Subject: Small pick-and-place robots for our assembly cells

We build assembly cells for small factories. We need about 30 benchtop delta robots a year, each on its own C-frame stand with a work table. Operators load trays by hand from the front and both sides.

The robot must handle parts of up to 0.5 kg anywhere in a space 250 mm across and 100 mm high, measured up from the table. It turns each part up to half a turn either way. We need 30 picks a minute with 200 mm carries and 50 mm lifts, repeating within 0.3 mm. The parts are 12 to 16 mm thick, about 30 mm tall, and stand upright in nests. Their places and angles vary, so the robot must find them. Our vision software runs on its own computer over Ethernet. There is no compressed air.

On the bench it may take 600 mm in width, 750 mm in depth and 900 mm in height. Two people carry it, so 40 kg is the limit. The rooms are dry, and IP20 is enough. Supply is 230 V single phase, and our power plan allows 460 W on average.

Each cell has a two-channel guard switch. Opening the guard or pressing a stop button must stop all motion, and then neither the arms nor a held part may fall. Someone must be able to move the arms by hand to free a trapped hand. The power electronics must be reachable with the robot standing on its bench.

This has to be a cheap product: our customers compare it with manual labour. Your sheet-metal and machine shop, with its few printers, suits that. At this volume we can't pay for moulds or dies, and one fitter will build each robot.

## Design

**Design decisions**

1. **What one pick demands.** Part, gripper, platform, rods and shaft come to about 1.5 kg, an estimate. At 1 g a 200 mm carry takes 2√(0.2/9.81) = 0.29 s, and a 50 mm stroke 0.14 s. Two carries, four strokes and two 0.12 s finger moves make 1.4 s. That leaves 0.6 s of the 2 s cycle for settling and vision. I therefore size for 1 g in any direction.

2. **A stand open on three sides.** One column at the rear carries a beam and the hub. About 11 kg hangs 260 mm ahead of the column's axis: 11 × 9.81 × 0.26 = 28 N·m.
   - Both members are 120.65 × 34.9 mm steel box section with a 3.2 mm wall. The stress is 4 MPa at the column's cable window, so stiffness governs.
   - A 15 N swing moves the column's top by 15 × 594³/(3 × 205,000 × 206,000) = 0.025 mm.
   - A 60 × 60 × 3 tube would be 1.8 times stiffer front to back, but takes 25 mm more of the table. The sway is already small against 0.3 mm.
   - Two tubes and a 9.5 mm pad under the table spread the column's load, because the table is 1.9 mm sheet.

3. **Shoulders that need no belt.** Each 0.32 N·m servo drives a 20:1 planetary gearbox in line with its shoulder, giving 6 N·m rated and 12 N·m peak.
   - In mid position the rods lean 0.44 sideways. The leading arm takes two thirds of the 15 N: 10/0.44 × 0.12 = 2.7 N·m. Weight adds 0.7 N·m.
   - With 10:1 the same motor is rated at 3.2 N·m before losses, so every such swing would need its peak torque.
   - In mid position the 1.4 m/s carry peak needs about 300°/s of the available 400°/s. At the top of the space it needs nearly all of it, so some carries there must run slower.
   - The gearbox sits in a recess, so the arm's middle is only 15 mm from its face.
   - Backlash of 5 arcmin is 0.17 mm at the 120 mm elbow. In mid position one arm's play moves the platform 2/3 × 0.17/0.44 = 0.26 mm sideways. Near the middle of the space the weight takes it up to one side; near the rim the load on an arm can reverse.

4. **Light rods on sprung balls.** Six rods, 350 mm between ball centres, keep the platform level.
   - They are 5.5 × 1 mm stainless tubes in aluminium ends, with acetal cups on 8 mm balls.
   - Two springs pull each pair together and put 15 N on every ball. The rods bow 1.2 mm at the springs and about 2 mm in the middle; aluminium tubes of this size would bow 2.2 mm at the springs, and the 1 mm more on each rod would take 2 × 1 × 2.4 N/mm = 5 N off every spring.
   - The fitter hangs the rods without screws. The cups reach 1 mm past the balls' centres, so they are no overload release.
   - One bend in each 7.94 mm arm and the bar at its end set the elbow 26 mm to one side of the middle of the shoulder's slot.

5. **Turning the part from above.** The axis 4 motor and gearbox weigh 0.62 kg. On the platform they would replace a 0.25 kg shaft and raise the moving mass by a quarter. I put them in the hub and drive the tool through two universal joints and a slide.
   - The slide travels 74 mm in and 61 mm out. With the tool axis inside the work space it needs 67 and 55 mm.
   - The price is twist. At full extension 0.05 N·m turns the two 5 mm guide rods by about 0.6°.

6. **Holding upright parts without air.** A 1.2 N·m servo swings one finger against a fixed bar.
   - The pads sit 50.5 mm below the pivot and 4 mm beside it, so with friction they press with 1,200/(50.5 + 4 × 0.6) = 23 N. At a friction of 0.6 they carry 27 N, against 0.5 × 19.6 = 10 N for a part lifted at 1 g.
   - A back-driving servo would drop the part at a stop; this one's worm locks itself.
   - The pads are parallel at 14 mm, the middle of the thickness range. At 12 or 16 mm they are 2.3° out, which the rubber must take up.
   - The jaw ends 8 mm above the bar's tip, so thin, flat parts need a raised nest or special pads.

7. **Stopping without dropping.** The stop button or the guard switch opens a two-channel relay. It drops two contactors in series ahead of the 48 V supply, and cuts the drives' enable inputs. Spring-applied brakes hold the shoulders. Axis 4 has no brake and coasts to rest; if it still turns when a hand can reach it, its motor needs one, under a cap 26 mm taller. A separate button releases the brakes for moving by hand. The arms can then sink, so the platform must be held. On the 24 V supply alone the brakes would stay shut on a trapped hand when the mains is off, so 16 lithium AA cells in the drawer feed the button too. At the brakes' 3 × 0.3 = 0.9 A they give about 16 × 1.4 = 22 V, less the drop in their diode, and their 3 Ah last three hours. The motors' maker must still confirm that the brakes release at that voltage. Fresh and unloaded the cells stand at about 16 × 1.8 = 29 V, above the supply, so releases with the mains on draw on them too. They need no charger, but the user must try the release with the mains off once a year.

8. **Electronics in a drawer.** Drives, supplies, contactors and release cells sit on the base's floor panel, which pulls out 390 mm on a cable loop. On a fixed floor they would need a 39 kg robot tipped over. At 390 mm the release cells, at the drawer's rear, are still inside the base: to change them, the drawer must be unplugged and pulled right out. The PLC and relay sit in a hooded box behind the column.
   - Motor cables run inside column and beam. Tool cables follow one arm and one rod, with loops for half a turn each way.
   - The motors' 3 × 100 + 50 = 350 W equals the 48 V supply's rating and leaves nothing for losses, so they can't all give full power together.

**How 30 a year are made**

- Base, drawer, box plate and hood: laser-cut sheet, bent except for the flat box plate. The corners need reliefs; no special dies are needed.
- Column and beam: sawn box section, mitred and welded. The hub holes are drilled after welding.
- Hub plate and upper arms: laser-cut aluminium, with the accurate holes made in jigs.
- Motor plates, platform, shaft blocks and gripper body: milled aluminium, with seats grouped into few set-ups.
- Crossbars, rod ends, spindle and bushes: turned.
- Cap and motor covers: printed without supports, with 45° inner roofs in the cap.
- Bought: servos, gearboxes, drives, supplies, battery boxes, PLC, safety parts, camera, bearings, ball studs, springs and universal joints.

**Order for one fitter**

1. Weld and coat base and C-frame, fit the buttons, bolt the two together and fit the feet.
2. Build the drawer and the three shoulder drives on the bench.
3. Build the hub with its drives, camera and telescopic shaft, and bolt it under the beam.
4. Pull the motor cables and plug them in, put on the motor covers, and fit the rear controls. Plug up the drawer while it stands out, then close it.
5. Bond the rods in a 350 mm jig. Fit the platform, hang the rods and hook in the springs.
6. Lock on the gripper, home the arms, teach axis 4 its zero, calibrate the camera, and close cap and hood.

For service, the motor covers come off downward. One knob unlocks the gripper, whose two cables must be freed as well.

**Check against the brief**

- 0.5 kg payload: met by calculation for the grip, 27 N against 10 N; pad friction to be tested. The shoulders are shown in mid position only, with 2.7 + 0.7 = 3.4 of 6 N·m; their torque at the rim must be worked out before release.
- 250 × 100 mm space: met. The part hangs about 10 mm beside the tool axis, so the axis must reach that much past the rim when the part is turned inward. Arms then use 30° up and 73° down of 40° and 80°; the shaft tilts 29° of 40°. With the tool's tip on the table the slide needs 58.6 mm outward and has 61; guide rods 3 mm shorter would leave it 0.6 mm short. Inward it keeps 74 − 67 = 7 mm.
- Half a turn each way: met by the drive's range; cable life to be tested.
- 30 picks a minute: to be tested; 1.4 s calculated before settling.
- 0.3 mm repeatability: not shown, and to be tested, with backlash and shaft twist the main risks. One arm's play can take 0.26 mm, so the error at the rim must be calculated first; if it is too large, the shoulders need gearboxes with less play.
- Parts 12 to 16 mm thick: opening met, with 14 + 37 × sin 18° = 25 mm at the pads' upper edge; grip at both limits to be tested.
- Finding parts: camera and Ethernet socket fitted; the view past the arms to be tested.
- No compressed air: met.
- Size: met at 513 × 672 × 803 mm, over feet, stop button and rear hood.
- 40 kg: to be weighed. The estimate is 39.4 kg: frame and sheet 24, electrics 4, release cells with their boxes and lead 0.4, hub with arms and tool 10, other cables 1. That leaves only 0.6 kg; if it weighs over 40 kg, the steel hood of about 2 kg must become aluminium.
- IP20: to be tested. The arm slots have no boots, so dry rooms only.
- 230 V: met. 460 W average: to be measured; the supplies give at most 350 + 108 = 458 W, before their own losses.
- Stop, holding and release by hand: provided, the release also with the mains off; to be tested as a safety function, with the brakes on the cells alone and the time that axis 4 coasts.
- Electronics reachable on the bench: met, the release cells only with the drawer unplugged and right out.
- Three open sides, no moulds or dies: met.
- Cheap: not costed; parts and hours must be priced and set against manual labour before release.

Outside the work space the tool can strike the table and a rod the column. The shaft also reaches its inner stop 7 mm above that space. The PLC must therefore limit the travel to the work space; its software isn't written yet.

design.py (build123d, millimetres) builds the pieces and their assembly, and ends with product, the parts list, where each made piece names the folder of its shop programs. Its other words: bodies: what moves as one, the first standing still; joins: how the copies of a body hold; joints: a tree, each at 0 in the pose drawn; stops: copies that meet at the end of a range; loops: pins that close a linkage; couples: gears, screws, belts and cables; springs: their two ends; cables: drawn only; order: each copy with the way it comes from, and how far; show: about six seconds of the product at work; yearly: how many are made in a year; spec: the ratings, loads, sizes and flows of such a product; drives: what moves each axis; tools: tool points with their payload; unit: two parts of one bought reducer or screw. Part 1 of 4:

FILE: design.py
"""Benchtop delta robot on a C-frame stand: three shoulders, a turning tool axis and a gripper."""
from math import atan2, cos, degrees, radians, sin, sqrt, tan

from build123d import *


# Base
BASE = 500
BASE_HEIGHT = 95
TABLE_Z = 135
BASE_Z = TABLE_Z - BASE_HEIGHT
SHEET = 1.9
BEND_R = 2
CORNER_GAP, SEAM = 0.2, 0.3
RETURN = 55  # the bottom panel slides on these lips
FOOT_AT = 229
FOOT_D = 55
FOOT_BLOCK = (31.75, 38.1, 12.7)
SPINE = (25.4, 50.8, 490)
TUBE_WALL = 3.175
SPINE_X = 75
PAD = (2 * SPINE_X - SPINE[0], 62, 9.53)
PAD_Z = TABLE_Z - SHEET - PAD[2]
CABLE_WAY = (50, 20)
PANEL_WIDTH, PANEL_REAR, PANEL_LIP = 414, -245, 18  # it is a drawer, and carries the power electronics
PANEL_FRONT, PANEL_EARS_FROM, PANEL_OPENING = (466, 45), 10, (416, 44)
PANEL_Z = BASE_Z + SHEET
FLOOR_Z = PANEL_Z + SHEET
PANEL_SCREWS = [(x, z) for x in (-222, 222) for z in (62, 78)]
PANEL_VENTS = [(x, -150) for x in range(80, 190, 12)] + [(x, 75) for x in range(80, 190, 12)]
VENT = (50, 5)
INLET_Z = 92
INLET_Y, INLET_CUTOUT, INLET_PITCH = 150, (48, 28), 40  # IEC 60320 C14 module
FAN_Y, FAN, FAN_PITCH = -150, (60, 15), 50
FAN_Z = TABLE_Z - BASE_HEIGHT / 2
FAN_SLOTS = [-18, -9, 0, 9, 18]
BUTTONS_X, BUTTON_Z, BUTTON_HOLE = (38, -5, -42), 108, 22.3  # stop, reset and brake release, IEC 60947-5-1
EARTH_AT, STRAP_AT, PANEL_EARTH_AT = (-222, 95), (222, 30), (150, -215)
EARTH_WASHER, EARTH_LUG, EDGE_STRIP = 0.5, (0.8, 14, 4), 0.8

# Units on the bottom panel: size, places and screw holes
DRIVE, DRIVES_AT, DRIVE_HOLES = (79, 118, 26), [(x, -45) for x in (-155, -68, 68, 155)], [(0, -50), (0, 50)]
SUPPLY_48, SUPPLY_48_AT, SUPPLY_48_HOLES = (215, 115, 30), (-25, 165), [(x, y) for x in (-75, 75) for y in (-25, 25)]
SUPPLY_24, SUPPLY_24_AT, SUPPLY_24_HOLES = (97, 129, 30), (150, 170), [(-14.5, 13.5), (18.5, 13.5)]
CONTACTOR, CONTACTORS_AT, CONTACTOR_HOLES = (60, 45, 38), [(-166, 195), (-166, 120)], [(-20, 0), (20, 0)]
CELL_BOX, CELL_BOXES_AT, CELL_BOX_HOLES = (122, 34, 32), [(-100, -216), (76, -216)], [(-57, 0), (57, 0)]  # for the brake release with the mains off
UNIT_SCREWS = [(x + u, y + v) for places, holes in ((DRIVES_AT, DRIVE_HOLES), ([SUPPLY_48_AT], SUPPLY_48_HOLES), (CONTACTORS_AT, CONTACTOR_HOLES), (CELL_BOXES_AT, CELL_BOX_HOLES))
               for x, y in places for u, v in holes]
SUPPLY_SCREWS = [(SUPPLY_24_AT[0] + u, SUPPLY_24_AT[1] + v) for u, v in SUPPLY_24_HOLES]

# Column, beam and rear box
POST = (120.65, 34.925)
POST_R = 2
COLUMN_Y = (POST[1] - BASE) / 2
BEAM_UNDER_Z = 712
BEAM_Z = BEAM_UNDER_Z + POST[1] / 2
BEAM_END_Y = -26
COLUMN_FOOT = (31.75, 28.2, 19.05)
COLUMN_FOOT_X = (POST[0] - COLUMN_FOOT[0]) / 2 - TUBE_WALL
COLUMN_BOLT_PITCH, COLUMN_DOWEL_Y = 15.5, 9
COLUMN_BOLTS = [(s * COLUMN_FOOT_X + u * COLUMN_BOLT_PITCH / 2, COLUMN_Y) for s in (-1, 1) for u in (-1, 1)]
COLUMN_DOWELS = [(s * COLUMN_FOOT_X, COLUMN_Y + COLUMN_DOWEL_Y) for s in (-1, 1)]
WINDOW, WINDOW_Z = (56, 28, 8), 606
BOX = (168, 140, 281)
BOX_Z = 603.5
BOX_SHEET = 1.52
BOX_LIP, BOX_RIM, BOX_WAY = 18, 8, 130  # the lips are cut back to a rim, to pass the wired terminals
BOX_FACE_Y = -BASE / 2 - SHEET
HOOD_SCREWS = [(x, z) for x in (-72, 72) for z in (-129, 129)]
HOOD_VENTS = [-95, -83, -71, -59, 59, 71, 83, 95]
RAIL, RAILS_Z, RAIL_SCREW_X = (150, 35, 7.5), (674, 538), 45  # EN 60715
SOCKETS_AT = [(-72, 590), (-72, 616)]  # network and guard switch
PLC, SAFETY_RELAY, NET_SWITCH, TERMINALS = (130, 90, 75), (22.5, 99, 112), (30, 95, 75), (62, 60, 48)
SAFETY_RELAY_X, NET_SWITCH_X, TERMINALS_X = 52, -46, 4

# Hub
HUB_Y = 28
HUB_FLATS = 236
HUB_PLATE = 12.7
HUB_Z = BEAM_UNDER_Z - HUB_PLATE
ARM_AZIMUTHS = (-30, 90, 210)
SLOT, SLOT_FROM, SLOT_HEIGHT = 22, 84, 33
CAP_HEIGHT, CAP_EDGE = 91, 4
COVER_WALL = 2.5
CAP_SCREW = (110, 35)
HUB_BOLTS = [(x, y) for x in (-45, 45) for y in (-76, -42)]
HUB_DOWELS = [(-26, -80), (26, -80)]
MOTOR_CABLE_HOLE, CABLE_HOLE_D = (60, -62), 25  # a plug passes beside two cables
TOOL_CABLE_HOLE, TOOL_HOLE_D = (54, 3), 14
BOARD, BOARD_AT, BOARD_PITCH, BOARD_LIFT = (56, 50, 1.6), (-46, 70), (47, 41), 8
BOARD_HOLES = [(u * BOARD_PITCH[0] / 2, v * BOARD_PITCH[1] / 2) for u in (-1, 1) for v in (-1, 1)]
BOARD_PLUGS = dict(trunk=(0, -18), home_1=(21, -7), home_2=(21, 7), home_3=(-21, -7), sensor=(-21, 7), gripper=(0, 18))
BATTERY, BATTERY_AT, BATTERY_PITCH, BATTERY_EAR = (18, 32, 18), (92, 2), 40, 2
BATTERY_SCREWS = [(BATTERY_AT[0], BATTERY_AT[1] + s * BATTERY_PITCH / 2) for s in (-1, 1)]
CAMERA_POST, CAMERA_POST_AT = (7.938, 12.7, 119), (122, 10)
CAMERA_POST_SCREW, CAMERA_POST_DOWEL = -2.5, 4
CAMERA, CAMERA_Z, CAMERA_PITCH = (35, 32, 31), 623, 18
LENS_D, LENS_RING, LENS_LENGTH = 25, 13, 40

# Shoulders; a sector's x points along its arm, and its y along the shoulder axis, away from the motor
SHOULDER_R, SHOULDER_Z = 78, 655
MOTOR_PLATE, COVER_BOTTOM_Z, COVER_CHAMFER = (80, 15), 589, 16
PLATE_BACK_Y = -SLOT / 2 - MOTOR_PLATE[1]
COVER_LENGTH, COVER_EDGE = 162, 3
MOTOR_PLATE_SCREWS, MOTOR_PLATE_DOWEL = (-22, 20), -6
COVER_BAR, COVER_BAR_PITCH, COVER_SCREWS = (9.525, 19.05, 66), 10, (22, 58)
COVER_BAR_Y = COVER_BOTTOM_Z - SHOULDER_Z + COVER_WALL + COVER_BAR[1] / 2
COVER_BAR_SCREWS = [(0, COVER_BAR_Y + s * COVER_BAR_PITCH / 2) for s in (-1, 1)]
LID, LID_LEDGE, LEDGE_FROM, LID_SCREWS = 1.52, 2, 5, [(54, -90), (100, -45)]
COVER_VENTS = (70, 142)
# The arm covers its sensor from level up to its buffer, so each arm knows its way home; all three home together, 30 short of the shaft's stop
HOME_SENSOR, HOME_SENSOR_REACH = (32.5, 13), 2.4
BUFFERS, STOP_PIN, BUFFER = [(6.3, 35.4), (-17.7, -35.9)], (5, 24), (4.8, 14, 10)
GEARBOX_D, GEARBOX_LENGTH, GEARBOX_PILOT, GEARBOX_CIRCLE, GEARBOX_SHAFT = 60, 66, 40, 52, 14
GEARBOX_WEB, GEARBOX_RATIO, KEY = 8, 20, 5
GEARBOX_Y = -SLOT / 2 - GEARBOX_WEB
SERVO, SERVO_PILOT, SERVO_CIRCLE, SERVO_SHAFT = 40, 30, 46, 8
SERVO_FLANGE, SERVO_LENGTH, BRAKE_LENGTH, ENCODER_LENGTH = 5, 52, 26, 20

# Arms and rods
ARM, ARM_DROOP = 120, 21
ARM_UP, ARM_DOWN = 40, 80  # the range, from level
ARM_PLATE, ARM_Y = 7.94, -4
ARM_ROOT_R, ARM_TIP_R = 16, 8
SHAFT_SHOULDER = ARM_Y - ARM_PLATE / 2 - GEARBOX_Y
CRANK_AT, CRANK_ANGLE, CRANK_R = 46, 18, 12  # one bend behind the motor plate leads the arm to its crossbar
CRANK = (ARM - CRANK_AT) * tan(radians(CRANK_ANGLE))
CLAMP, CLAMP_SCREW_X, SLIT = (23, 22), -18, 1.5
ROD, ROD_SPACING, ROD_D, STUD_REACH = 350, 46, 5.5, 11
ROD_WALL, BALL, BALL_NECK, STUD_THREAD = 1, 8, 4, 8
CROSSBAR, CROSSBAR_D, CROSSBAR_COLLAR = ROD_SPACING - 2 * STUD_REACH, 8, (11, 3, 5)
CROSSBAR_SEAT, CROSSBAR_SCREW_Y, CROSSBAR_NOTCH = 26.3, 23.5, (3.5, 0.5)  # on the arm
CROSSBAR_S6 = CROSSBAR_D + 0.03  # the end that is pressed into the arm
ROD_END_D, ROD_END_WIDTH, ROD_END_REACH, SHANK_D = 16, 8, 24, 7.6
SOCKET_D, SOCKET_DEPTH = 5.6, 13
END_ROOM = 0.5  # a sawn tube ends short of its socket's floor, so that the jig or the pins set the length
ROD_START = ROD_END_REACH - SOCKET_DEPTH + END_ROOM
LINER_D, LINER_BACK, LINER_LIP, LINER_PRESS, LINER_PLAY = 11, 3, 1, 0.08, 0.04
TIE_AT, COLLAR_D, COLLAR_HEIGHT, TIE_PIN = 65, 11, 8, 2
HOLDER_HEIGHT, HOLDER_CHEEK, HOLDER_GAP = 7, 2.5, 11.4
BRIDGE_FROM, BRIDGE_TO, BRIDGE_HEIGHT, HOOK_AT, HOOK_HOLE = 7, 13, 3, 10.2, 2.5
GUARD_BENDS, GUARD_END, GUARD_PLAY = (17, 26), 37, 0.7
SPRING_D, SPRING_WIRE, SPRING_EYE = 6.3, 0.8, 9.8
SPRING_HOOK = ROD_SPACING / 2 - HOOK_AT
CABLE_TIES_AT, TOOL_CABLE_D, TOOL_CABLES_AT = (155, 218), 5, [(-1, 5.7), (-1.9, 10.9)]
ELBOW_R = SHOULDER_R + ARM * cos(radians(ARM_DROOP))
ELBOW_Z = SHOULDER_Z - ARM * sin(radians(ARM_DROOP))
ELBOW_Y = 26
CROSSBAR_Y = ELBOW_Y - ARM_Y - CROSSBAR / 2

# Platform and spindle; heights count from the platform's balls
PLATFORM_R = 36
PLATFORM_Z = ELBOW_Z - sqrt(ROD**2 - (ELBOW_R - PLATFORM_R) ** 2 - ELBOW_Y**2)
PLATFORM_HALF, LUG_END, LUG_R, BOSS_D, BOSS_BOTTOM = 6, 41.5, 5, 28, -20
BEARING, SPACER = (8, 16, 5), 13  # 688
BEARING_TOP = PLATFORM_HALF + 0.3  # the upper ring stands proud, so that the cap clamps it
BEARING_SEAT = BEARING_TOP - 2 * BEARING[2] - SPACER
BEARING_K5 = BEARING[0] + 0.004
CAP_PLATE, CAP_PLATE_D, CAP_CIRCLE = 1.52, 33, 25
SPINDLE_COLLAR, CLIP, CLIP_LUG = 12, (7.6, 0.8), 3.2  # DIN 471
CLIP_SPACER = (10, 2)  # it lifts the circlip's lugs over the cap
CLIP_GROOVE = BEARING_TOP + CLIP_SPACER[1]
FLANGE_D, FLANGE_TOP, FLANGE_HEIGHT = 28, -22, 22
TOOL_PILOT, TOOL_CIRCLE, TOOL_SPIGOT, TOOL_DOWEL, FLANGE_FLOOR = 10, 22, 3, (0, 9), 2
CLOCK_PIN, CLOCK_PIN_DROP, CLOCK_PIN_REACH, CLOCK_SLOT = (3, 12), 2.5, 9, (3.2, 4.5)  # the flange seats one way round only
TOOL_Z = PLATFORM_Z + FLANGE_TOP - FLANGE_HEIGHT
LOCK_Z, LOCK_LENGTH, LOCK_D = 8, 72, 7
LOCK_FLAT, LOCK_NOTCH, LOCK_THREAD = 4, 6.6, 6
KNOB_D, KNOB_LENGTH, KNOB_FROM = 13, 26, 33

# Axis 4 and its telescopic shaft
MOUNT_D, MOUNT_BORE, MOUNT_FLANGE, MOUNT_WALL, MOUNT_CIRCLE, MOUNT_FLOOR_Z = 63, 56, 82, 5, 73, 668
TURN_GEARBOX_D, TURN_GEARBOX_LENGTH, TURN_PILOT, TURN_CIRCLE, TURN_RATIO = 36, 46, 20, 30, 5
JOINT_D, JOINT_HALF = 14, 17
JOINT_BORE, JOINT_BORE_DEPTH, JOINT_SCREW_Z, JOINT_PIN, SHAFT_FLAT = 8, 8, 13, 3, 3
UPPER_JOINT_Z, LOWER_JOINT_Z = 638, PLATFORM_Z + 27
BLOCK, BLOCK_R, GUIDE_PITCH, GUIDE_D, PILOT_D = (38, 18.5), 4, 25, 5, 6
ROD_NOTCH = (4.5, 0.5)  # a flat for each set screw
HEAD_BLOCK_HEIGHT, HEAD_BORE_DEPTH, HEAD_SCREW_Z, HEAD_STUB = 14, 11, 5.5, 7.5
HEAD_BLOCK_Z = UPPER_JOINT_Z - JOINT_HALF - HEAD_BLOCK_HEIGHT
UPPER_BLOCK_Z, UPPER_BLOCK_HEIGHT, TUBE_BOSS = 497, 18, (11, 13)
LOWER_BLOCK_Z, LOWER_BLOCK_HEIGHT, LOWER_BLOCK_SCREWS = 407, 27, (6, 20)
LOWER_BLOCK_FLOOR, YOKE_WELL, TUBE_WAY = 2, (15, 12), 8.6  # the lower yoke runs up into the block
TUBE_D, SHAFT_BUFFER = 7.938, (7.6, 13, 2)
SLIDE_WALL, TUBE_TOP_Z, TUBE_PIN, PILOT_WAY, PILOT_END_Z = 0.8, 525, (3, 6), 6.5, 436
TUBE_BUSH_BORE, TUBE_BUSH_D, TUBE_BUSH_LENGTH, GUIDE_BUSH_BORE, GUIDE_BUSH_D = 8.1, 11, 13, 5.1, 10
BUSH_PRESS, BUSH_GROOVE, BUSH_PIN, GUIDE_PIN_LENGTH, TUBE_BUSH_PIN_LENGTH = 0.06, (2.5, 0.8), 2, 5, 14  # a pin in its groove keeps each bush in
TUBE_BUSH_PIN_X, TUBE_BUSH_Z = -TUBE_BUSH_D / 2 - 0.4, LOWER_BLOCK_HEIGHT - TUBE_BUSH_LENGTH
JOINT_FLOOR = JOINT_HALF - JOINT_BORE_DEPTH
TUBE_Z = LOWER_JOINT_Z + JOINT_FLOOR + END_ROOM
SPINDLE_TOP, SPINDLE_END = LOWER_JOINT_Z - JOINT_FLOOR - PLATFORM_Z, FLANGE_TOP - FLANGE_HEIGHT + FLANGE_FLOOR + 0.5
GUIDE_Z, RODS_TOP_Z = LOWER_BLOCK_Z + LOWER_BLOCK_FLOOR, HEAD_BLOCK_Z + HEAD_BORE_DEPTH
STROKE_IN = LOWER_BLOCK_Z + YOKE_WELL[1] - SHAFT_BUFFER[2] - LOWER_JOINT_Z - JOINT_HALF
STROKE_OUT = UPPER_BLOCK_Z - SHAFT_BUFFER[2] - LOWER_BLOCK_Z - LOWER_BLOCK_HEIGHT

# Gripper; heights count from the tool flange's face
BODY_X, BODY_WIDTH, BODY_HEIGHT, SHELF_X, SHELF = (-29, 13), 26, 18, 41, 3
EAR_X, EAR_HEIGHT, EAR_CHAMFER, EAR_HOLE = -16, 10, 4, (-22, -9)
BAR, BAR_X, BAR_GROOVE, BAR_SCREW_X = (15.875, 9.525, 70), -7, 1, -10.5
BAR_HOLES = range(17, 66, 12)
GEAR_HEAD, GRIP_MOTOR, GRIP_UNIT_Y = (28, 20, 22), (31, 20, 19), -6
GEAR_HEAD_X, GRIP_PLUG, GRIP_LID_SCREW = BODY_X[1] + 0.5, (21, -12), (33, -21)
PIVOT = (21, -14)  # over the pads, so that the part's weight can't lever the jaw open
FINGER_PLATE, FINGER_HUB_R = 4.76, 7
FINGER_OUTLINE = [(0, 6), (0, -6), (18, -10), (5, -36), (5, -53), (19, -53), (29, -41), (29, -25), (25, -21), (32, -4)]
FLANGE_SCREW_SEAT, GRIP_SERVO_SCREWS, FINGER_SQUARE = -13, [(x, GRIP_UNIT_Y - 2) for x in (19, 35)], 5
JAW, JAW_R, JAW_AT, JAW_SCREWS, JAW_HOLES = (30, 11, 29), 1, (13, -50.5), [(10, -40), (10, -48)], [(24, -54), (24, -61)]
FINGER_Y, GRIP_OPEN, GRIP_SHUT = JAW[1] / 2, -18, 12.5
JAW_PAD, BAR_PAD, CLIP_Z, CLIP_RISE = (2, 11, 27), (2, 9, 36), 12, 7
PART_SENSOR, PART_SENSOR_Z, PART_SENSOR_SCREWS = (13, 16, 18), -4, [(-4.5, 0), (4.5, 0)]

# Threads and holes
PITCH = {3: 0.5, 4: 0.7, 5: 0.8, 6: 1, 8: 1.25, 12: 1.75}
CLEAR = {3: 3.4, 4: 4.5, 5: 5.5, 8: 9, 12: 13}
SINK = {3: 6.72, 4: 8.96, 5: 11.2}  # ISO 10642
LEAD_IN, SLIP_FIT, PRESS_FIT = 0.4, 0.03, 0.02
UP = (Align.CENTER, Align.CENTER, Align.MIN)
DOWN = (Align.CENTER, Align.CENTER, Align.MAX)
CUT = Mode.SUBTRACT
PX, NX, PY, NY, PZ, NZ = (1, 0, 0), (-1, 0, 0), (0, 1, 0), (0, -1, 0), (0, 0, 1), (0, 0, -1)


def facing(way, *point):
    """A place on a face that looks that way."""
    return Plane(origin=point, x_dir=PY if way[0] else PX, z_dir=way).location


def circle_of(diameter, count, start=45):
    return [(diameter / 2 * cos(radians(start + 360 * k / count)), diameter / 2 * sin(radians(start + 360 * k / count))) for k in range(count)]


def round_hub(x, y):
    """One point in each of the three sectors, seen from the hub's centre."""
    return [(x * cos(radians(a)) - y * sin(radians(a)), x * sin(radians(a)) + y * cos(radians(a))) for a in ARM_AZIMUTHS]


MOUNT_SCREWS = circle_of(MOUNT_CIRCLE, 3, ARM_AZIMUTHS[0])
BEARING_SCREWS = circle_of(CAP_CIRCLE, 3, ARM_AZIMUTHS[0])


def drilled(d, depth, mouth=0):
    Cylinder(d / 2, depth, align=DOWN, mode=CUT)
    if mouth:
        Cone(d / 2, mouth / 2, (mouth - d) / 2, align=DOWN, mode=CUT)


def reamed(d, depth):
    drilled(d, depth, d + 2 * LEAD_IN)


def countersunk(size, depth):
    drilled(CLEAR[size], depth, SINK[size])


def tapped(size, depth):
    """A blind thread, with three pitches of tap drill below it."""
    drilled(size, depth)
    drilled(size - PITCH[size], depth + 3 * PITCH[size])


def half_section(*points):
    with BuildSketch(Plane.XZ) as sketch:
        Polygon(*points, align=None)
    return sketch.sketch


def bush_section(bore, outside, length, edge=0.3):
    r, big = bore / 2, outside / 2
    return half_section((r, 0), (big - edge, 0), (big, edge), (big, length - edge), (big - edge, length), (r, length))


def bent_strip(plane, points, thickness, radius):
    """The section of a bent sheet, from the corners of its middle line."""
    middle = [Vector(p) for p in points]
    normals = [Vector(PZ).cross(b - a).normalized() for a, b in zip(middle, middle[1:])]
    mitres = [(m + n) * thickness / 2 / (1 + m.dot(n)) for m, n in zip(normals[:1] + normals, normals + normals[-1:])]
    with BuildSketch(plane) as sketch:
        Polygon(*[p - m for p, m in zip(middle, mitres)], *[p + m for p, m in zip(middle, mitres)][::-1], align=None)
        for corner, mitre, before, after in zip(middle[1:], mitres[1:], normals, normals[1:]):
            inward = mitre if before.cross(after).Z > 0 else -mitre
            fillet(sketch.vertices().sort_by_distance(corner + inward)[0], radius)
            fillet(sketch.vertices().sort_by_distance(corner - inward)[0], radius + thickness)
    return sketch.sketch


def tray(length, width, depth, lip, thickness):
    """A four-sided tray that hangs from z = 0, with relieved corners; the two sides across x turn in by lip."""
    a, b, t, corner = (length - thickness) / 2, (width - thickness) / 2, thickness, BEND_R + thickness
    low = t / 2 - depth
    extrude(bent_strip(Plane.XZ, [(lip - a - t / 2, low), (-a, low), (-a, -t / 2), (a, -t / 2), (a, low), (a + t / 2 - lip, low)], t, BEND_R), width / 2 - corner, both=True)
    extrude(bent_strip(Plane.YZ, [(-b, -depth), (-b, -t / 2), (b, -t / 2), (b, -depth)], t, BEND_R), length / 2 - corner, both=True)
    with Locations((-a, 0, -corner), (a, 0, -corner)):
        Box(t, width, depth - 2 * corner, align=DOWN)
    with Locations((0, -b, -corner), (0, b, -corner)):
        Box(length - 2 * (t + CORNER_GAP), t, depth - corner, align=DOWN)


def box_section(width, height):
    with BuildSketch() as sketch:
        RectangleRounded(width, height, POST_R)
        Rectangle(width - 2 * TUBE_WALL, height - 2 * TUBE_WALL, mode=CUT)
    return sketch.sketch


# ---------------------------------------------------------------- Stand

def make_base_shell():
    with BuildPart() as shell:
        tray(BASE, BASE, BASE_HEIGHT, RETURN, SHEET)
        with BuildSketch():
            with Locations((0, COLUMN_Y + 0.5)):
                RectangleRounded(*CABLE_WAY, 4)
            with Locations(*COLUMN_BOLTS):
                Circle(CLEAR[8] / 2)
            with Locations(*COLUMN_DOWELS):
                Circle(2.5)
        extrude(amount=-SHEET, mode=CUT)
        with BuildSketch(Plane.XY.offset(-BASE_HEIGHT)):
            with GridLocations(2 * FOOT_AT, 2 * FOOT_AT, 2, 2):
                Circle(CLEAR[12] / 2)
            with Locations(EARTH_AT, STRAP_AT):
                Circle(2)
        extrude(amount=SHEET, mode=CUT)
        with BuildSketch(Plane.YZ.offset(-BASE / 2)):
            with Locations((INLET_Y, INLET_Z - TABLE_Z)):
                Rectangle(*INLET_CUTOUT)
                with GridLocations(1, INLET_PITCH, 1, 2):
                    Circle(2.1)
            with Locations((FAN_Y, FAN_Z - TABLE_Z)):
                with Locations(*[(0, z) for z in FAN_SLOTS]):
                    SlotOverall(40, VENT[1])
                with GridLocations(FAN_PITCH, FAN_PITCH, 2, 2):
                    Circle(CLEAR[4] / 2)
        extrude(amount=SHEET, mode=CUT)
        with BuildSketch(Plane.XZ.offset(-BASE / 2)):
            with Locations((0, -BASE_HEIGHT)):
                RectangleRounded(PANEL_OPENING[0], 2 * PANEL_OPENING[1], 3)
            with Locations(*[(x, z - TABLE_Z) for x, z in PANEL_SCREWS]):
                Circle(2.7)
            with Locations(*[(x, BUTTON_Z - TABLE_Z) for x in BUTTONS_X]):
                Circle(BUTTON_HOLE / 2)
        extrude(amount=SHEET, mode=CUT)
    return shell.part


def make_spine():
    with BuildPart() as spine:
        extrude(Plane.XZ * box_section(*SPINE[:2]), SPINE[2] / 2, both=True)
    return spine.part


def make_column_pad():
    """Its origin is under the column's middle."""
    with BuildPart() as pad:
        with BuildSketch():
            with Locations((0, -SPINE[2] / 2 - COLUMN_Y)):
                Rectangle(*PAD[:2], align=(Align.CENTER, Align.MIN))
            with Locations((0, 0.5 - CABLE_WAY[1] / 2)):
                RectangleRounded(CABLE_WAY[0], 2 * CABLE_WAY[1], 5, mode=CUT)
        extrude(amount=PAD[2])
        with Locations(*[(x, y - COLUMN_Y, PAD[2]) for x, y in COLUMN_BOLTS]):
            drilled(CLEAR[8], PAD[2])
        with Locations(*[(x, y - COLUMN_Y, PAD[2]) for x, y in COLUMN_DOWELS]):
            drilled(4 + SLIP_FIT, PAD[2])
    return pad.part


def make_foot_block():
    with BuildPart() as block:
        Box(*FOOT_BLOCK, align=UP)
        with Locations((0, 0, FOOT_BLOCK[2])):
            drilled(12, FOOT_BLOCK[2])
    return block.part


def make_bottom_panel():
    """A drawer: it comes out at the front while the robot stands, and its front is screwed over the opening."""
    rear, front = PANEL_REAR + SHEET / 2, (BASE + SHEET) / 2
    with BuildPart() as panel:
        extrude(bent_strip(Plane.YZ, [(rear, PANEL_LIP), (rear, SHEET / 2), (front, SHEET / 2), (front, PANEL_FRONT[1])], SHEET, BEND_R), PANEL_WIDTH / 2, both=True)
        with BuildSketch(Plane.XZ.offset(-BASE / 2)):
            with Locations((0, PANEL_FRONT[1])):
                RectangleRounded(PANEL_FRONT[0], PANEL_FRONT[1] - PANEL_EARS_FROM, 3, align=(Align.CENTER, Align.MAX))
        extrude(amount=-SHEET)
        with Locations(*[facing(NY, x, BASE / 2, z - PANEL_Z) for x, z in PANEL_SCREWS]):
            drilled(CLEAR[4], SHEET)
        with BuildSketch():
            with Locations(*UNIT_SCREWS):
                Circle(CLEAR[4] / 2)
            with Locations(*SUPPLY_SCREWS):
                Circle(CLEAR[3] / 2)
            with Locations(PANEL_EARTH_AT):
                Circle(2)
            with Locations(*PANEL_VENTS):
                SlotOverall(*VENT, rotation=90)
        extrude(amount=SHEET, mode=CUT)
    return panel.part


def make_column():
    """It stands on z = 0, and is mitred for the beam."""
    with BuildPart() as column:
        extrude(box_section(*POST), BEAM_Z - TABLE_Z + POST[1])
        split(bisect_by=Plane((0, 0, BEAM_Z - TABLE_Z), z_dir=(0, 1, 1)), keep=Keep.BOTTOM)
        with BuildSketch(Plane.XZ.offset(POST[1] / 2)):
            with Locations((0, WINDOW_Z - TABLE_Z)):
                RectangleRounded(*WINDOW)
            with Locations(*[(s * RAIL_SCREW_X, z - TABLE_Z) for s in (-1, 1) for z in RAILS_Z]):
                Circle(5 / 2)  # M5, for the rear box
        extrude(amount=-TUBE_WALL, mode=CUT)
    return column.part


def make_beam():
    """Its origin is in the middle of the mitre."""
    with BuildPart() as beam:
        extrude(Plane.XZ.offset(POST[1]) * box_section(*POST), COLUMN_Y - BEAM_END_Y - POST[1])
        split(bisect_by=Plane((0, 0, 0), z_dir=(0, 1, 1)), keep=Keep.TOP)
        with Locations(*[(x, y - COLUMN_Y, POST[1] / 2) for x, y in HUB_BOLTS]):
            drilled(18, TUBE_WALL)
        with Locations(*[facing(NZ, x, y - COLUMN_Y, -POST[1] / 2) for x, y in HUB_BOLTS]):
            drilled(CLEAR[8], TUBE_WALL)
        with Locations(*[facing(NZ, x, y - COLUMN_Y, -POST[1] / 2) for x, y in HUB_DOWELS]):
            drilled(5.2, TUBE_WALL)
        x, y = round_hub(*MOTOR_CABLE_HOLE)[0]
        with Locations(facing(NZ, x, y + HUB_Y - COLUMN_Y, -POST[1] / 2)):
            drilled(CABLE_HOLE_D, TUBE_WALL)
    return beam.part


def make_column_foot():
    with BuildPart() as foot:
        Box(*COLUMN_FOOT, align=UP)
        with Locations(*[facing(NZ, s * COLUMN_BOLT_PITCH / 2, 0, 0) for s in (-1, 1)]):
            drilled(8, COLUMN_FOOT[2])
        with Locations(facing(NZ, 0, COLUMN_DOWEL_Y, 0)):
            reamed(4 - PRESS_FIT, COLUMN_FOOT[2])
    return foot.part


def make_box_plate():
    """Drawn flat: its y is the robot's z."""
    with BuildPart() as plate:
        with BuildSketch():
            RectangleRounded(BOX[0], BOX[2], 2)
            with Locations((0, WINDOW_Z - BOX_Z)):
                RectangleRounded(*WINDOW, mode=CUT)
            with Locations(*[(s * RAIL_SCREW_X, z - BOX_Z) for s in (-1, 1) for z in RAILS_Z]):
                Circle(CLEAR[5] / 2, mode=CUT)
            with Locations(*HOOD_SCREWS):
                Circle(CLEAR[4] / 2, mode=CUT)
            with Locations(*[(x, z - BOX_Z) for x, z in SOCKETS_AT]):
                Circle(6.15, mode=CUT)
        extrude(amount=SHEET)
    return plate.part


def make_box_hood():
    """Drawn with its rear face on z = 0: its x is the robot's z."""
    with BuildPart() as hood:
        tray(BOX[2], BOX[0], BOX[1], BOX_LIP, BOX_SHEET)
        with BuildSketch(Plane.XY.offset(-BOX[1])):
            RectangleRounded(BOX[2] - 2 * BOX_RIM, BOX_WAY, 2)
        extrude(amount=BOX_SHEET, mode=CUT)
        with Locations(*[facing(NZ, z, x, -BOX[1]) for x, z in HOOD_SCREWS]):
            drilled(5.4, BOX_SHEET)
        with BuildSketch(Plane.XZ.offset(-BOX[0] / 2)):
            with Locations(*[(x, -BOX[1] / 2) for x in HOOD_VENTS]):
                SlotOverall(*VENT, rotation=90)
        extrude(amount=BOX_SHEET, mode=CUT)
    return hood.part


# ---------------------------------------------------------------- Hub

def hexagon(flats):
    RegularPolygon(flats / 2, 6, major_radius=False)


def hub_plate_outline():
    with BuildSketch() as outline:
        hexagon(HUB_FLATS)
        fillet(outline.vertices(), 2)
        with PolarLocations(HUB_FLATS / 2, 3, ARM_AZIMUTHS[0]):
            RectangleRounded(HUB_FLATS - 2 * SLOT_FROM, SLOT, 6, mode=CUT)
        Circle(MOUNT_D / 2 + 0.2, mode=CUT)
        with Locations(*round_hub(*MOTOR_CABLE_HOLE)):
            Circle(CABLE_HOLE_D / 2, mode=CUT)
        with Locations(round_hub(*TOOL_CABLE_HOLE)[0]):
            Circle(TOOL_HOLE_D / 2, mode=CUT)
    return outline.sketch


def make_hub_plate():
    with BuildPart() as plate:
        extrude(hub_plate_outline(), HUB_PLATE)
        edge_y = PLATE_BACK_Y + MOTOR_PLATE[1] / 2
        post_x, post_y = CAMERA_POST_AT
        with Locations((0, 0, HUB_PLATE)):
            with Locations(*[p for x in MOTOR_PLATE_SCREWS for p in round_hub(SHOULDER_R + x, edge_y)]):
                countersunk(5, HUB_PLATE)
            with Locations(*round_hub(SHOULDER_R + MOTOR_PLATE_DOWEL, edge_y)):
                reamed(5 + SLIP_FIT, HUB_PLATE)
            with Locations(*[(x, y - HUB_Y) for x, y in HUB_DOWELS]):
                reamed(5 - PRESS_FIT, HUB_PLATE)
            with Locations(*[(x, y - HUB_Y) for x, y in HUB_BOLTS]):
                drilled(8, HUB_PLATE)
            with Locations(*MOUNT_SCREWS):
                drilled(4, HUB_PLATE)
            with Locations(*round_hub(*CAP_SCREW)):
                drilled(CLEAR[3], HUB_PLATE)
            with Locations(*[(BOARD_AT[0] + x, BOARD_AT[1] + y) for x, y in BOARD_HOLES], *[p for screw in LID_SCREWS for p in round_hub(*screw)]):
                drilled(3, HUB_PLATE)
            with Locations(*BATTERY_SCREWS):
                tapped(3, 6)
            with Locations((post_x, post_y + CAMERA_POST_SCREW)):
                countersunk(4, HUB_PLATE)
            with Locations((post_x, post_y + CAMERA_POST_DOWEL)):
                drilled(2.1, HUB_PLATE)
    return plate.part


def make_cap():
    with BuildPart() as cap:
        with BuildSketch() as outside:
            hexagon(HUB_FLATS)
            fillet(outside.vertices(), 2)
        extrude(amount=CAP_HEIGHT)
        with BuildSketch(Plane.XY.offset(CAP_HEIGHT)):
            hexagon(HUB_FLATS - 2 * CAP_EDGE)
        with BuildSketch():
            hexagon(HUB_FLATS + 2 * (CAP_HEIGHT - CAP_EDGE))
        loft(mode=Mode.INTERSECT)
        with BuildSketch():
            hexagon(HUB_FLATS - 2 * COVER_WALL)
        extrude(amount=CAP_HEIGHT - 2 * COVER_WALL, mode=CUT)
        with BuildSketch(Plane.XY.offset(CAP_HEIGHT - 2 * COVER_WALL)):
            hexagon(HUB_FLATS - 2 * COVER_WALL)
        extrude(amount=COVER_WALL, taper=45, mode=CUT)
        # A pocket over each arm; its roof runs up into the wall at 45 degrees
        pocket, face = HUB_FLATS / 2 - SLOT_FROM + COVER_WALL, HUB_FLATS / 2 - 1
        for azimuth in ARM_AZIMUTHS:
            with BuildSketch(Plane.XZ.rotated((0, 0, azimuth))):
                Polygon((face + 1 - pocket, 0), (face, 0), (face, SLOT_HEIGHT + COVER_WALL + pocket), (face + 1 - pocket, SLOT_HEIGHT + COVER_WALL), align=None)
            extrude(amount=SLOT / 2 + COVER_WALL, both=True)
        with PolarLocations(HUB_FLATS / 2, 3, ARM_AZIMUTHS[0]):
            Box(HUB_FLATS - 2 * SLOT_FROM, SLOT, SLOT_HEIGHT, align=UP, mode=CUT)
        with Locations(*round_hub(*CAP_SCREW)):
            Cylinder(6, CAP_HEIGHT - COVER_WALL, align=UP)
        with Locations(*[facing(NZ, x, y, 0) for x, y in round_hub(*CAP_SCREW)]):
            drilled(4, 9)
        with Locations((0, -HUB_FLATS / 2, 0)):
            Box(POST[0] + 1, 20, POST[1] + 0.5, align=UP, mode=CUT)
        with Locations(Rot(0, 0, 30) * Pos(HUB_FLATS / 2, -12, 0)):
            Box(20, 8, 8, align=UP, mode=CUT)
    return cap.part


def cover_outline(top, wall=0):
    """The end of a motor cover, round the shoulder axis."""
    w, low, c = MOTOR_PLATE[0] / 2 - wall, COVER_BOTTOM_Z - SHOULDER_Z + wall, COVER_CHAMFER - 0.6 * wall
    Polygon((-w, top - wall), (-w, low + c), (c - w, low), (w - c, low), (w, low + c), (w, top - wall), align=None)


def make_motor_plate():
    """Drawn round the shoulder axis, with the arm's side on z = 0 and the motor's side up."""
    top, thick = HUB_Z - SHOULDER_Z, MOTOR_PLATE[1]
    with BuildPart() as plate:
        with BuildSketch():
            cover_outline(top)
        extrude(amount=thick)
        with Locations((0, 0, thick)):
            drilled(GEARBOX_D + 1, thick - GEARBOX_WEB)
            with Locations(HOME_SENSOR):
                drilled(5, thick)
        with Locations((0, 0, GEARBOX_WEB)):
            reamed(GEARBOX_PILOT, GEARBOX_WEB)
        with Locations(*[facing(NZ, x, y, 0) for x, y in circle_of(GEARBOX_CIRCLE, 4)]):
            countersunk(5, GEARBOX_WEB)
        with Locations(*[facing(NZ, x, y, 0) for x, y in COVER_BAR_SCREWS]):
            countersunk(4, thick)
        with Locations(*[facing(NZ, x, y, 0) for x, y in BUFFERS]):
            reamed(STOP_PIN[0] - PRESS_FIT, thick)
        with Locations(*[facing(PY, x, top, thick / 2) for x in MOTOR_PLATE_SCREWS]):
            tapped(5, 9)
        with Locations(facing(PY, MOTOR_PLATE_DOWEL, top, thick / 2)):
            reamed(5 - PRESS_FIT, 9)
    return plate.part


def make_cover_bar():
    """It stands out from the motor plate under the gearbox; the cover is screwed to it from below."""
    with BuildPart() as bar:
        Box(*COVER_BAR, align=UP)
        with Locations(*[facing(NZ, x, y - COVER_BAR_Y, 0) for x, y in COVER_BAR_SCREWS]):
            tapped(4, 12)
        with Locations(*[facing(NY, 0, -COVER_BAR[1] / 2, z) for z in COVER_SCREWS]):
            tapped(4, 9)
    return bar.part


def make_motor_cover():
    """A trough that comes off downward, past motor and cables; drawn round the shoulder axis, with its open end on z = 0."""
    top, inside = HUB_Z - SHOULDER_Z - SEAM, MOTOR_PLATE[0] - 2 * COVER_WALL
    with BuildPart() as cover:
        with BuildSketch() as outside:
            cover_outline(top)
            fillet(outside.vertices(), COVER_EDGE)
        extrude(amount=COVER_LENGTH)
        chamfer(cover.edges().group_by(Axis.Z)[-1], COVER_EDGE - 0.5)
        with BuildSketch():
            cover_outline(top - LID, COVER_WALL)
            with Locations((0, top)):
                Rectangle(inside, 2 * LID)
                Rectangle(inside - 2 * LID_LEDGE, 4 * COVER_WALL)
        extrude(amount=COVER_LENGTH - COVER_WALL, mode=CUT)
        with Locations((0, top, 0)):
            Box(inside, 4 * COVER_WALL, LEDGE_FROM, align=UP, mode=CUT)  # room to pass the sensor's nut
        with BuildSketch(Plane.XZ.offset(SHOULDER_Z - COVER_BOTTOM_Z)):
            with Locations(*[(0, z) for z in COVER_SCREWS]):
                Circle(CLEAR[4] / 2)
            with Locations((0, (COVER_VENTS[0] + COVER_VENTS[-1]) / 2)):
                with GridLocations(9, 1, 3, 1):
                    SlotOverall(COVER_VENTS[-1] - COVER_VENTS[0], 4, rotation=90)
        extrude(amount=-COVER_WALL, mode=CUT)
    return cover.part


def make_cover_lid():
    """It stays under the hub plate and closes the trough; drawn in its sector."""
    with BuildPart() as lid:
        with BuildSketch():
            with Locations((SHOULDER_R, PLATE_BACK_Y - (COVER_LENGTH - COVER_WALL) / 2)):
                RectangleRounded(MOTOR_PLATE[0] - 2 * COVER_WALL - 1.2, COVER_LENGTH - COVER_WALL - 1.2, 1)
            with Locations(MOTOR_CABLE_HOLE):
                Circle(CABLE_HOLE_D / 2 + 1, mode=CUT)
            with Locations(*LID_SCREWS):
                Circle(CLEAR[3] / 2 + 0.2, mode=CUT)
        extrude(amount=LID)
    return lid.part


def make_turn_mount():
    """The cup that hangs in the hub plate and carries the axis 4 drive; z = 0 is the seat of its gearbox."""
    r, bore, flange, seat, w = MOUNT_D / 2, MOUNT_BORE / 2, MOUNT_FLANGE / 2, BEAM_UNDER_Z - MOUNT_FLOOR_Z, MOUNT_WALL
    with BuildPart() as mount:
        revolve(half_section((TURN_PILOT / 2, -w), (r - 1, -w), (r, 1 - w), (r, seat), (flange, seat), (flange, seat + w),
                             (bore + 1, seat + w), (bore, seat + w - 1), (bore, 0), (TURN_PILOT / 2 + LEAD_IN, 0), (TURN_PILOT / 2, -LEAD_IN)), Axis.Z)
        with Locations(*[(x, y, seat + w) for x, y in MOUNT_SCREWS]):
            drilled(CLEAR[4], w)
        with Locations(*[facing(NZ, x, y, -w) for x, y in circle_of(TURN_CIRCLE, 4)]):
            countersunk(3, w)
    return mount.part


def make_camera_post():
    """It hangs from z = 0."""
    with BuildPart() as post:
        Box(*CAMERA_POST, align=DOWN)
        with Locations((0, CAMERA_POST_SCREW, 0)):
            tapped(4, 9)
        with Locations((0, CAMERA_POST_DOWEL, 0)):
            drilled(2 - PRESS_FIT, 6)
        with Locations(*[facing(NX, -CAMERA_POST[0] / 2, 0, CAMERA_Z + (CAMERA[2] + s * CAMERA_PITCH) / 2 - HUB_Z) for s in (-1, 1)]):
            countersunk(3, CAMERA_POST[0])
    return post.part


def make_hub_board():
    with BuildPart() as board:
        with BuildSketch():
            Rectangle(*BOARD[:2])
            with Locations(*BOARD_HOLES):
                Circle(1.6, mode=CUT)
        extrude(amount=BOARD[2])
    return board.part


# ---------------------------------------------------------------- Arms and rods

def arm_outline():
    """The upper arm as far as its elbow, seen along the shoulder axis."""
    lean = (ARM_ROOT_R - ARM_TIP_R) / ARM
    rise = sqrt(1 - lean**2)
    with BuildSketch(Plane.XZ) as outline:
        Circle(ARM_ROOT_R)
        root, tip = (ARM_ROOT_R * lean, ARM_ROOT_R * rise), (ARM + ARM_TIP_R, (ARM_TIP_R - lean * ARM_TIP_R) / rise)
        Polygon((root[0], -root[1]), (tip[0], -tip[1]), tip, root, align=None)
        Rectangle(*CLAMP, align=(Align.MAX, Align.CENTER))
    return outline.sketch


def make_upper_arm():
    with BuildPart() as arm:
        extrude(bent_strip(Plane.XY, [(-2 * CLAMP[0], 0), (CRANK_AT, 0), (ARM, CRANK)], ARM_PLATE, CRANK_R), 2 * ARM_ROOT_R, both=True)
        extrude(arm_outline(), 2 * CRANK, both=True, mode=Mode.INTERSECT)
        with Locations(Pos(ARM, CRANK, 0) * Rot(0, 0, CRANK_ANGLE) * Rot(90, 0, 0)):
            Cylinder(ARM_TIP_R, ARM_PLATE)
        with Locations(facing(NY, 0, -ARM_PLATE / 2, 0)):
            reamed(GEARBOX_SHAFT, ARM_PLATE)
        Box(GEARBOX_SHAFT / 2 + 2.3, 2 * ARM_PLATE, KEY, align=(Align.MIN, Align.CENTER, Align.CENTER), mode=CUT)  # DIN 6885
        Box(CLAMP[0], 2 * ARM_PLATE, SLIT, align=(Align.MAX, Align.CENTER, Align.CENTER), mode=CUT)
        with Locations((CLAMP_SCREW_X, 0, CLAMP[1] / 2)):
            drilled(CLEAR[4], CLAMP[1] / 2)
            drilled(4, CLAMP[1])
        with Locations(facing(NY, ARM, CRANK - ARM_PLATE, 0)):
            drilled(CROSSBAR_D, 2 * ARM_PLATE)
        with Locations(facing(PY, ARM, CROSSBAR_SEAT, 0)):
            Cylinder(CROSSBAR_COLLAR[0] / 2 + 0.5, ARM_PLATE, align=UP, mode=CUT)
            reamed(CROSSBAR_D, 1)
        with Locations((ARM, CROSSBAR_SCREW_Y, ARM_TIP_R + 1)):
            drilled(3, ARM_TIP_R)
    return arm.part


def make_crossbar():
    """It is pressed in until its collar stops on the arm's spot face, and the set screw stands in its notch."""
    r, tight, (big, land, taper), seat, c = (CROSSBAR_D - 0.02) / 2, CROSSBAR_S6 / 2, CROSSBAR_COLLAR, CROSSBAR_SEAT - CROSSBAR_Y, 0.3
    with BuildPart() as bar:
        revolve(half_section((5 / 2, 0), (tight - c, 0), (tight, c), (tight, seat), (big / 2, seat), (big / 2, seat + land), (r, seat + land + taper),
                             (r, CROSSBAR - c), (r - c, CROSSBAR), (5 / 2, CROSSBAR)), Axis.Z)
        with Locations((0, CROSSBAR_NOTCH[1] - CROSSBAR_D / 2, CROSSBAR_SCREW_Y - CROSSBAR_Y)):
            Box(CROSSBAR_D, CROSSBAR_D, CROSSBAR_NOTCH[0], align=(Align.CENTER, Align.MAX, Align.CENTER), mode=CUT)
    return bar.part


def make_rod():
    """It hangs along -z from the elbow ball's centre."""
    with BuildPart() as rod:
        with BuildSketch(Plane.XY.offset(-ROD_START)):
            Circle(ROD_D / 2)
            Circle(ROD_D / 2 - ROD_WALL, mode=CUT)
        extrude(amount=2 * ROD_START - ROD)
        with Locations(*[facing(PX, ROD_D, 0, -z) for z in (TIE_AT, ROD - TIE_AT)]):
            drilled(TIE_PIN + 0.1, 2 * ROD_D)
    return rod.part


def make_rod_end():
    """Its origin is the ball's centre, and its cup opens toward +y."""
    with BuildPart() as end:
        Sphere(ROD_END_D / 2, rotation=(0, 0, 90))
        Cylinder(SHANK_D / 2, ROD_END_REACH, align=DOWN, rotation=(0, 0, 90))
        Box(2 * ROD_END_D, ROD_END_WIDTH, 4 * ROD_END_REACH, mode=Mode.INTERSECT)
        with Locations(facing(NZ, 0, 0, -ROD_END_REACH)):
            drilled(SOCKET_D, SOCKET_DEPTH)
        with Locations(facing(PY, 0, ROD_END_WIDTH / 2, 0)):
            reamed(LINER_D, ROD_END_WIDTH / 2 + LINER_BACK)
            drilled(BALL, ROD_END_WIDTH)
    return end.part


def make_liner():
    seat = (BALL + LINER_PRESS + LINER_PLAY) / 2
    with BuildPart() as liner:
        with Locations((0, 0, -LINER_BACK)):
            add(revolve(bush_section(6, LINER_D + LINER_PRESS, LINER_BACK + LINER_LIP), Axis.Z, mode=Mode.PRIVATE))
        Sphere(seat, mode=CUT)
        Cylinder(seat, LINER_LIP, align=UP, mode=CUT)
    return liner.part


def make_collar():
    with BuildPart() as collar:
        with Locations((0, 0, -COLLAR_HEIGHT / 2)):
            add(revolve(bush_section(SOCKET_D, COLLAR_D, COLLAR_HEIGHT, 0.8), Axis.Z, mode=Mode.PRIVATE))
        with Locations(facing(PX, COLLAR_D, 0, 0)):
            drilled(TIE_PIN - PRESS_FIT, 2 * COLLAR_D)
    return collar.part


def holder_outline():
    """A stirrup round the collar. One cheek runs on to guard the spring, and laps outside the facing holder: the two never butt."""
    outer, tail = HOLDER_GAP / 2 + HOLDER_CHEEK, -HOLDER_HEIGHT / 2
    cheek, guard = outer - HOLDER_CHEEK / 2, outer + GUARD_PLAY + HOLDER_CHEEK / 2
    with BuildSketch() as outline:
        with Locations((0, tail)):
            Rectangle(2 * outer, BRIDGE_TO - tail, align=(Align.CENTER, Align.MIN))
        add(bent_strip(Plane.XY, [(cheek, 0), (cheek, GUARD_BENDS[0]), (guard, GUARD_BENDS[1]), (guard, GUARD_END)], HOLDER_CHEEK, 8))
        with Locations((0, BRIDGE_FROM)):
            Rectangle(HOLDER_GAP, 2 * BRIDGE_FROM, align=(Align.CENTER, Align.MAX), mode=CUT)
        fillet([v for v in outline.vertices() if abs(abs(v.X) - HOLDER_GAP / 2) < 0.01 and (abs(v.Y - BRIDGE_FROM) < 0.01 or abs(v.Y - BRIDGE_TO) < 0.01)], 1.7)
    return outline.sketch


def make_spring_holder():
    with BuildPart() as holder:
        extrude(holder_outline(), HOLDER_HEIGHT / 2, both=True)
        with Locations((0, BRIDGE_TO, BRIDGE_HEIGHT / 2), facing(NZ, 0, BRIDGE_TO, -BRIDGE_HEIGHT / 2)):
            Box(HOLDER_GAP, 2 * BRIDGE_TO, HOLDER_HEIGHT, align=UP, mode=CUT)
        with Locations((0, HOOK_AT, BRIDGE_HEIGHT / 2)):
            drilled(HOOK_HOLE, BRIDGE_HEIGHT)
        with Locations(facing(PX, HOLDER_GAP, 0, 0)):
            drilled(TIE_PIN + 0.1, 2 * HOLDER_GAP)
    return holder.part


# ---------------------------------------------------------------- Platform and telescopic shaft

def platform_outline():
    with BuildSketch() as outline:
        Circle(CAP_PLATE_D / 2)
        with PolarLocations(LUG_END / 2, 3, ARM_AZIMUTHS[0]):
            Rectangle(LUG_END, CROSSBAR)
        fillet([v for v in outline.vertices() if Vector(v).length < LUG_END], 4)
    return outline.sketch


def make_platform():
    with BuildPart() as platform:
        extrude(platform_outline(), PLATFORM_HALF, both=True)
        fillet([e for e in platform.edges() if abs(Vector(e.center().X, e.center().Y).length - LUG_END) < 0.01], LUG_R)
        Cylinder(BOSS_D / 2, -BOSS_BOTTOM, align=DOWN)
        with Locations((0, 0, PLATFORM_HALF)):
            reamed(BEARING[1], PLATFORM_HALF - BEARING_SEAT)
            drilled(13.5, PLATFORM_HALF - BOSS_BOTTOM)
            with Locations(*BEARING_SCREWS):
                tapped(3, 6)
        with Locations(*[Rot(0, 0, a) * facing(PY, PLATFORM_R, CROSSBAR / 2, 0) for a in ARM_AZIMUTHS]):
            drilled(5, CROSSBAR)
    return platform.part


def make_bearing_cap():
    with BuildPart() as cap:
        with BuildSketch():
            Circle(CAP_PLATE_D / 2)
            Circle(13.5 / 2, mode=CUT)
            with Locations(*BEARING_SCREWS):
                Circle(CLEAR[3] / 2, mode=CUT)
        extrude(amount=CAP_PLATE)
    return cap.part


def make_inner_spacer():
    with BuildPart() as spacer:
        revolve(bush_section(8.1, 10.4, SPACER, 0.2), Axis.Z)
    return spacer.part


def make_outer_spacer():
    with BuildPart() as spacer:
        revolve(bush_section(13.5, BEARING[1] - 0.2, SPACER, 0.2), Axis.Z)
    return spacer.part

def make_spindle():
    r, stub, neck, collar, c = BEARING_K5 / 2, (TOOL_PILOT - SLIP_FIT) / 2, (BEARING[0] - SLIP_FIT) / 2, SPINDLE_COLLAR / 2, 0.5
    with BuildPart() as spindle:
        revolve(half_section((0, SPINDLE_END), (stub - c, SPINDLE_END), (stub, SPINDLE_END + c), (stub, FLANGE_TOP), (collar, FLANGE_TOP), (collar, BEARING_SEAT - 1.5),
                             (5.2, BEARING_SEAT - 1.5), (5.2, BEARING_SEAT), (r, BEARING_SEAT), (r, BEARING_TOP), (neck, BEARING_TOP + 0.6),
                             (neck, CLIP_GROOVE), (CLIP[0] / 2, CLIP_GROOVE), (CLIP[0] / 2, CLIP_GROOVE + 0.9), (neck, CLIP_GROOVE + 0.9),
                             (neck, SPINDLE_TOP - c), (neck - c, SPINDLE_TOP), (0, SPINDLE_TOP)), Axis.Z)
        with Locations((LOCK_FLAT, 0, FLANGE_TOP - FLANGE_HEIGHT + LOCK_Z)):
            Box(TOOL_PILOT, 2 * TOOL_PILOT, LOCK_NOTCH, align=(Align.MIN, Align.CENTER, Align.CENTER), mode=CUT)
        with Locations((SHAFT_FLAT, 0, SPINDLE_TOP)):
            Box(TOOL_PILOT, 2 * TOOL_PILOT, 2 * JOINT_BORE_DEPTH - 2, align=(Align.MIN, Align.CENTER, Align.CENTER), mode=CUT)
        with Locations(facing(PX, TOOL_PILOT / 2, 0, FLANGE_TOP - CLOCK_PIN_DROP)):
            drilled(CLOCK_PIN[0] - PRESS_FIT, TOOL_PILOT)
    return spindle.part


def shaft_block(height):
    with BuildSketch() as outline:
        RectangleRounded(*BLOCK, BLOCK_R)
    extrude(outline.sketch, height)


def beside_guides(*heights):
    """The places on a block's faces over its two guide rods: one is worked from each side."""
    return [facing((0, s, 0), s * GUIDE_PITCH / 2, s * BLOCK[1] / 2, z) for s in (-1, 1) for z in heights]


def make_head_block():
    """Its stub is pinned in the yoke, and the three rods stop in blind bores."""
    with BuildPart() as block:
        shaft_block(HEAD_BLOCK_HEIGHT)
        Cylinder((JOINT_BORE - SLIP_FIT) / 2, HEAD_BLOCK_HEIGHT + HEAD_STUB, align=UP)
        chamfer(block.edges().sort_by(Axis.Z)[-1], LEAD_IN)
        with Locations(facing(NZ, 0, 0, 0)):
            reamed(PILOT_D, HEAD_BORE_DEPTH)
            with GridLocations(GUIDE_PITCH, 1, 2, 1):
                reamed(GUIDE_D, HEAD_BORE_DEPTH)
        with Locations(*beside_guides(HEAD_SCREW_Z), facing(NY, 0, -BLOCK[1] / 2, HEAD_SCREW_Z)):
            drilled(4, BLOCK[1] / 2)
        with Locations(facing(PY, 0, JOINT_BORE / 2, HEAD_BLOCK_HEIGHT + JOINT_HALF - JOINT_SCREW_Z)):
            drilled(JOINT_PIN - PRESS_FIT, JOINT_BORE)
    return block.part


def make_upper_block():
    """The tube stops in its boss, and a pin in the tube's wall sets the two universal joints in phase."""
    with BuildPart() as block:
        shaft_block(UPPER_BLOCK_HEIGHT)
        Cylinder(TUBE_BOSS[0] / 2, UPPER_BLOCK_HEIGHT + TUBE_BOSS[1], align=UP)
        with Locations(facing(NZ, 0, 0, 0)):
            reamed(8, TUBE_TOP_Z - UPPER_BLOCK_Z)
            drilled(PILOT_WAY, UPPER_BLOCK_HEIGHT + TUBE_BOSS[1])
            with GridLocations(GUIDE_PITCH, 1, 2, 1):
                reamed(GUIDE_BUSH_D, UPPER_BLOCK_HEIGHT)
        with Locations(*beside_guides(UPPER_BLOCK_HEIGHT / 2)):
            drilled(BUSH_PIN - PRESS_FIT, BLOCK[1] / 2)
        with Locations(facing(PY, 0, BLOCK[1] / 2, UPPER_BLOCK_HEIGHT / 2)):
            drilled(TUBE_PIN[0] - PRESS_FIT, BLOCK[1] / 2)
    return block.part


def make_lower_block():
    with BuildPart() as block:
        shaft_block(LOWER_BLOCK_HEIGHT)
        with Locations((0, 0, LOWER_BLOCK_HEIGHT)):
            reamed(TUBE_BUSH_D, TUBE_BUSH_LENGTH)
            drilled(TUBE_WAY, LOWER_BLOCK_HEIGHT)
            with GridLocations(GUIDE_PITCH, 1, 2, 1):
                reamed(GUIDE_D, LOWER_BLOCK_HEIGHT - LOWER_BLOCK_FLOOR)
        with Locations(facing(NZ, 0, 0, 0)):
            reamed(*YOKE_WELL)
        with Locations(*beside_guides(*LOWER_BLOCK_SCREWS)):
            drilled(4, BLOCK[1] / 2)
        with Locations(facing(PY, TUBE_BUSH_PIN_X, BLOCK[1] / 2, TUBE_BUSH_Z + TUBE_BUSH_LENGTH / 2)):
            drilled(BUSH_PIN - PRESS_FIT, TUBE_BUSH_PIN_LENGTH + 2)
    return block.part


def slide_bush(bore, outside, length):
    revolve(bush_section(bore, outside + BUSH_PRESS, length), Axis.Z)
    with BuildSketch(Plane.XZ) as groove:
        with Locations((outside / 2, length / 2)):
            Rectangle(2 * BUSH_GROOVE[1], BUSH_GROOVE[0])
    revolve(groove.sketch, Axis.Z, mode=CUT)


def make_tube_bush():
    with BuildPart() as bush:
        slide_bush(TUBE_BUSH_BORE, TUBE_BUSH_D, TUBE_BUSH_LENGTH)
    return bush.part


def make_guide_bush():
    with BuildPart() as bush:
        slide_bush(GUIDE_BUSH_BORE, GUIDE_BUSH_D, UPPER_BLOCK_HEIGHT)
    return bush.part


def make_slide_tube():
    with BuildPart() as tube:
        with BuildSketch():
            Circle(TUBE_D / 2)
            Circle(TUBE_D / 2 - SLIDE_WALL, mode=CUT)
        extrude(amount=TUBE_TOP_Z - TUBE_Z)
        with Locations(facing(PY, 0, TUBE_D / 2, LOWER_JOINT_Z + JOINT_SCREW_Z - TUBE_Z)):
            drilled(JOINT_PIN - PRESS_FIT, TUBE_D)
        with Locations(facing(PY, 0, TUBE_D / 2, UPPER_BLOCK_Z + UPPER_BLOCK_HEIGHT / 2 - TUBE_Z)):
            drilled(TUBE_PIN[0] + SLIP_FIT, TUBE_D / 2)
    return tube.part


# ---------------------------------------------------------------- Gripper

def make_tool_flange():
    """A spigot and a dowel locate the gripper under it; its slot takes the spindle's pin."""
    r, spigot, big, h, c = TOOL_PILOT / 2, (TOOL_PILOT - SLIP_FIT) / 2, FLANGE_D / 2, FLANGE_HEIGHT, 0.5
    with BuildPart() as flange:
        revolve(half_section((0, -TOOL_SPIGOT), (spigot - c, -TOOL_SPIGOT), (spigot, c - TOOL_SPIGOT), (spigot, 0), (big - c, 0), (big, c), (big, h - c), (big - c, h),
                             (r + LEAD_IN, h), (r, h - LEAD_IN), (r, FLANGE_FLOOR), (0, FLANGE_FLOOR)), Axis.Z)
        with BuildSketch(Plane.XY.offset(h)):
            SlotCenterPoint((-CLOCK_PIN_REACH / 2, 0), (0, 0), CLOCK_SLOT[0])
        extrude(amount=-CLOCK_SLOT[1], mode=CUT)
        with Locations(*[facing(NZ, x, y, 0) for x, y in circle_of(TOOL_CIRCLE, 4)]):
            tapped(3, 9.5)
        with Locations(facing(NZ, *TOOL_DOWEL, 0)):
            reamed(3 - PRESS_FIT, 6)
        with Locations(facing(PX, big, 0, LOCK_Z)):
            drilled(LOCK_THREAD, big)
        with Locations(*[facing((0, s, 0), 0, s * big, CLIP_Z) for s in (-1, 1)]):
            tapped(3, 5.5)
    return flange.part


def make_lock_screw():
    """Its tip is on z = 0; the seat of its knob is knurled."""
    r, tip = LOCK_D / 2, LOCK_THREAD / 2
    with BuildPart() as screw:
        revolve(half_section((0, 0), (tip - 0.8, 0), (tip, 0.8), (tip, 14), (r, 14), (r, LOCK_LENGTH - 1), (r - 1, LOCK_LENGTH), (0, LOCK_LENGTH)), Axis.Z)
    return screw.part


def make_knob():
    with BuildPart() as knob:
        revolve(bush_section(LOCK_D - PRESS_FIT, KNOB_D, KNOB_LENGTH, 2), Axis.Z)
    return knob.part
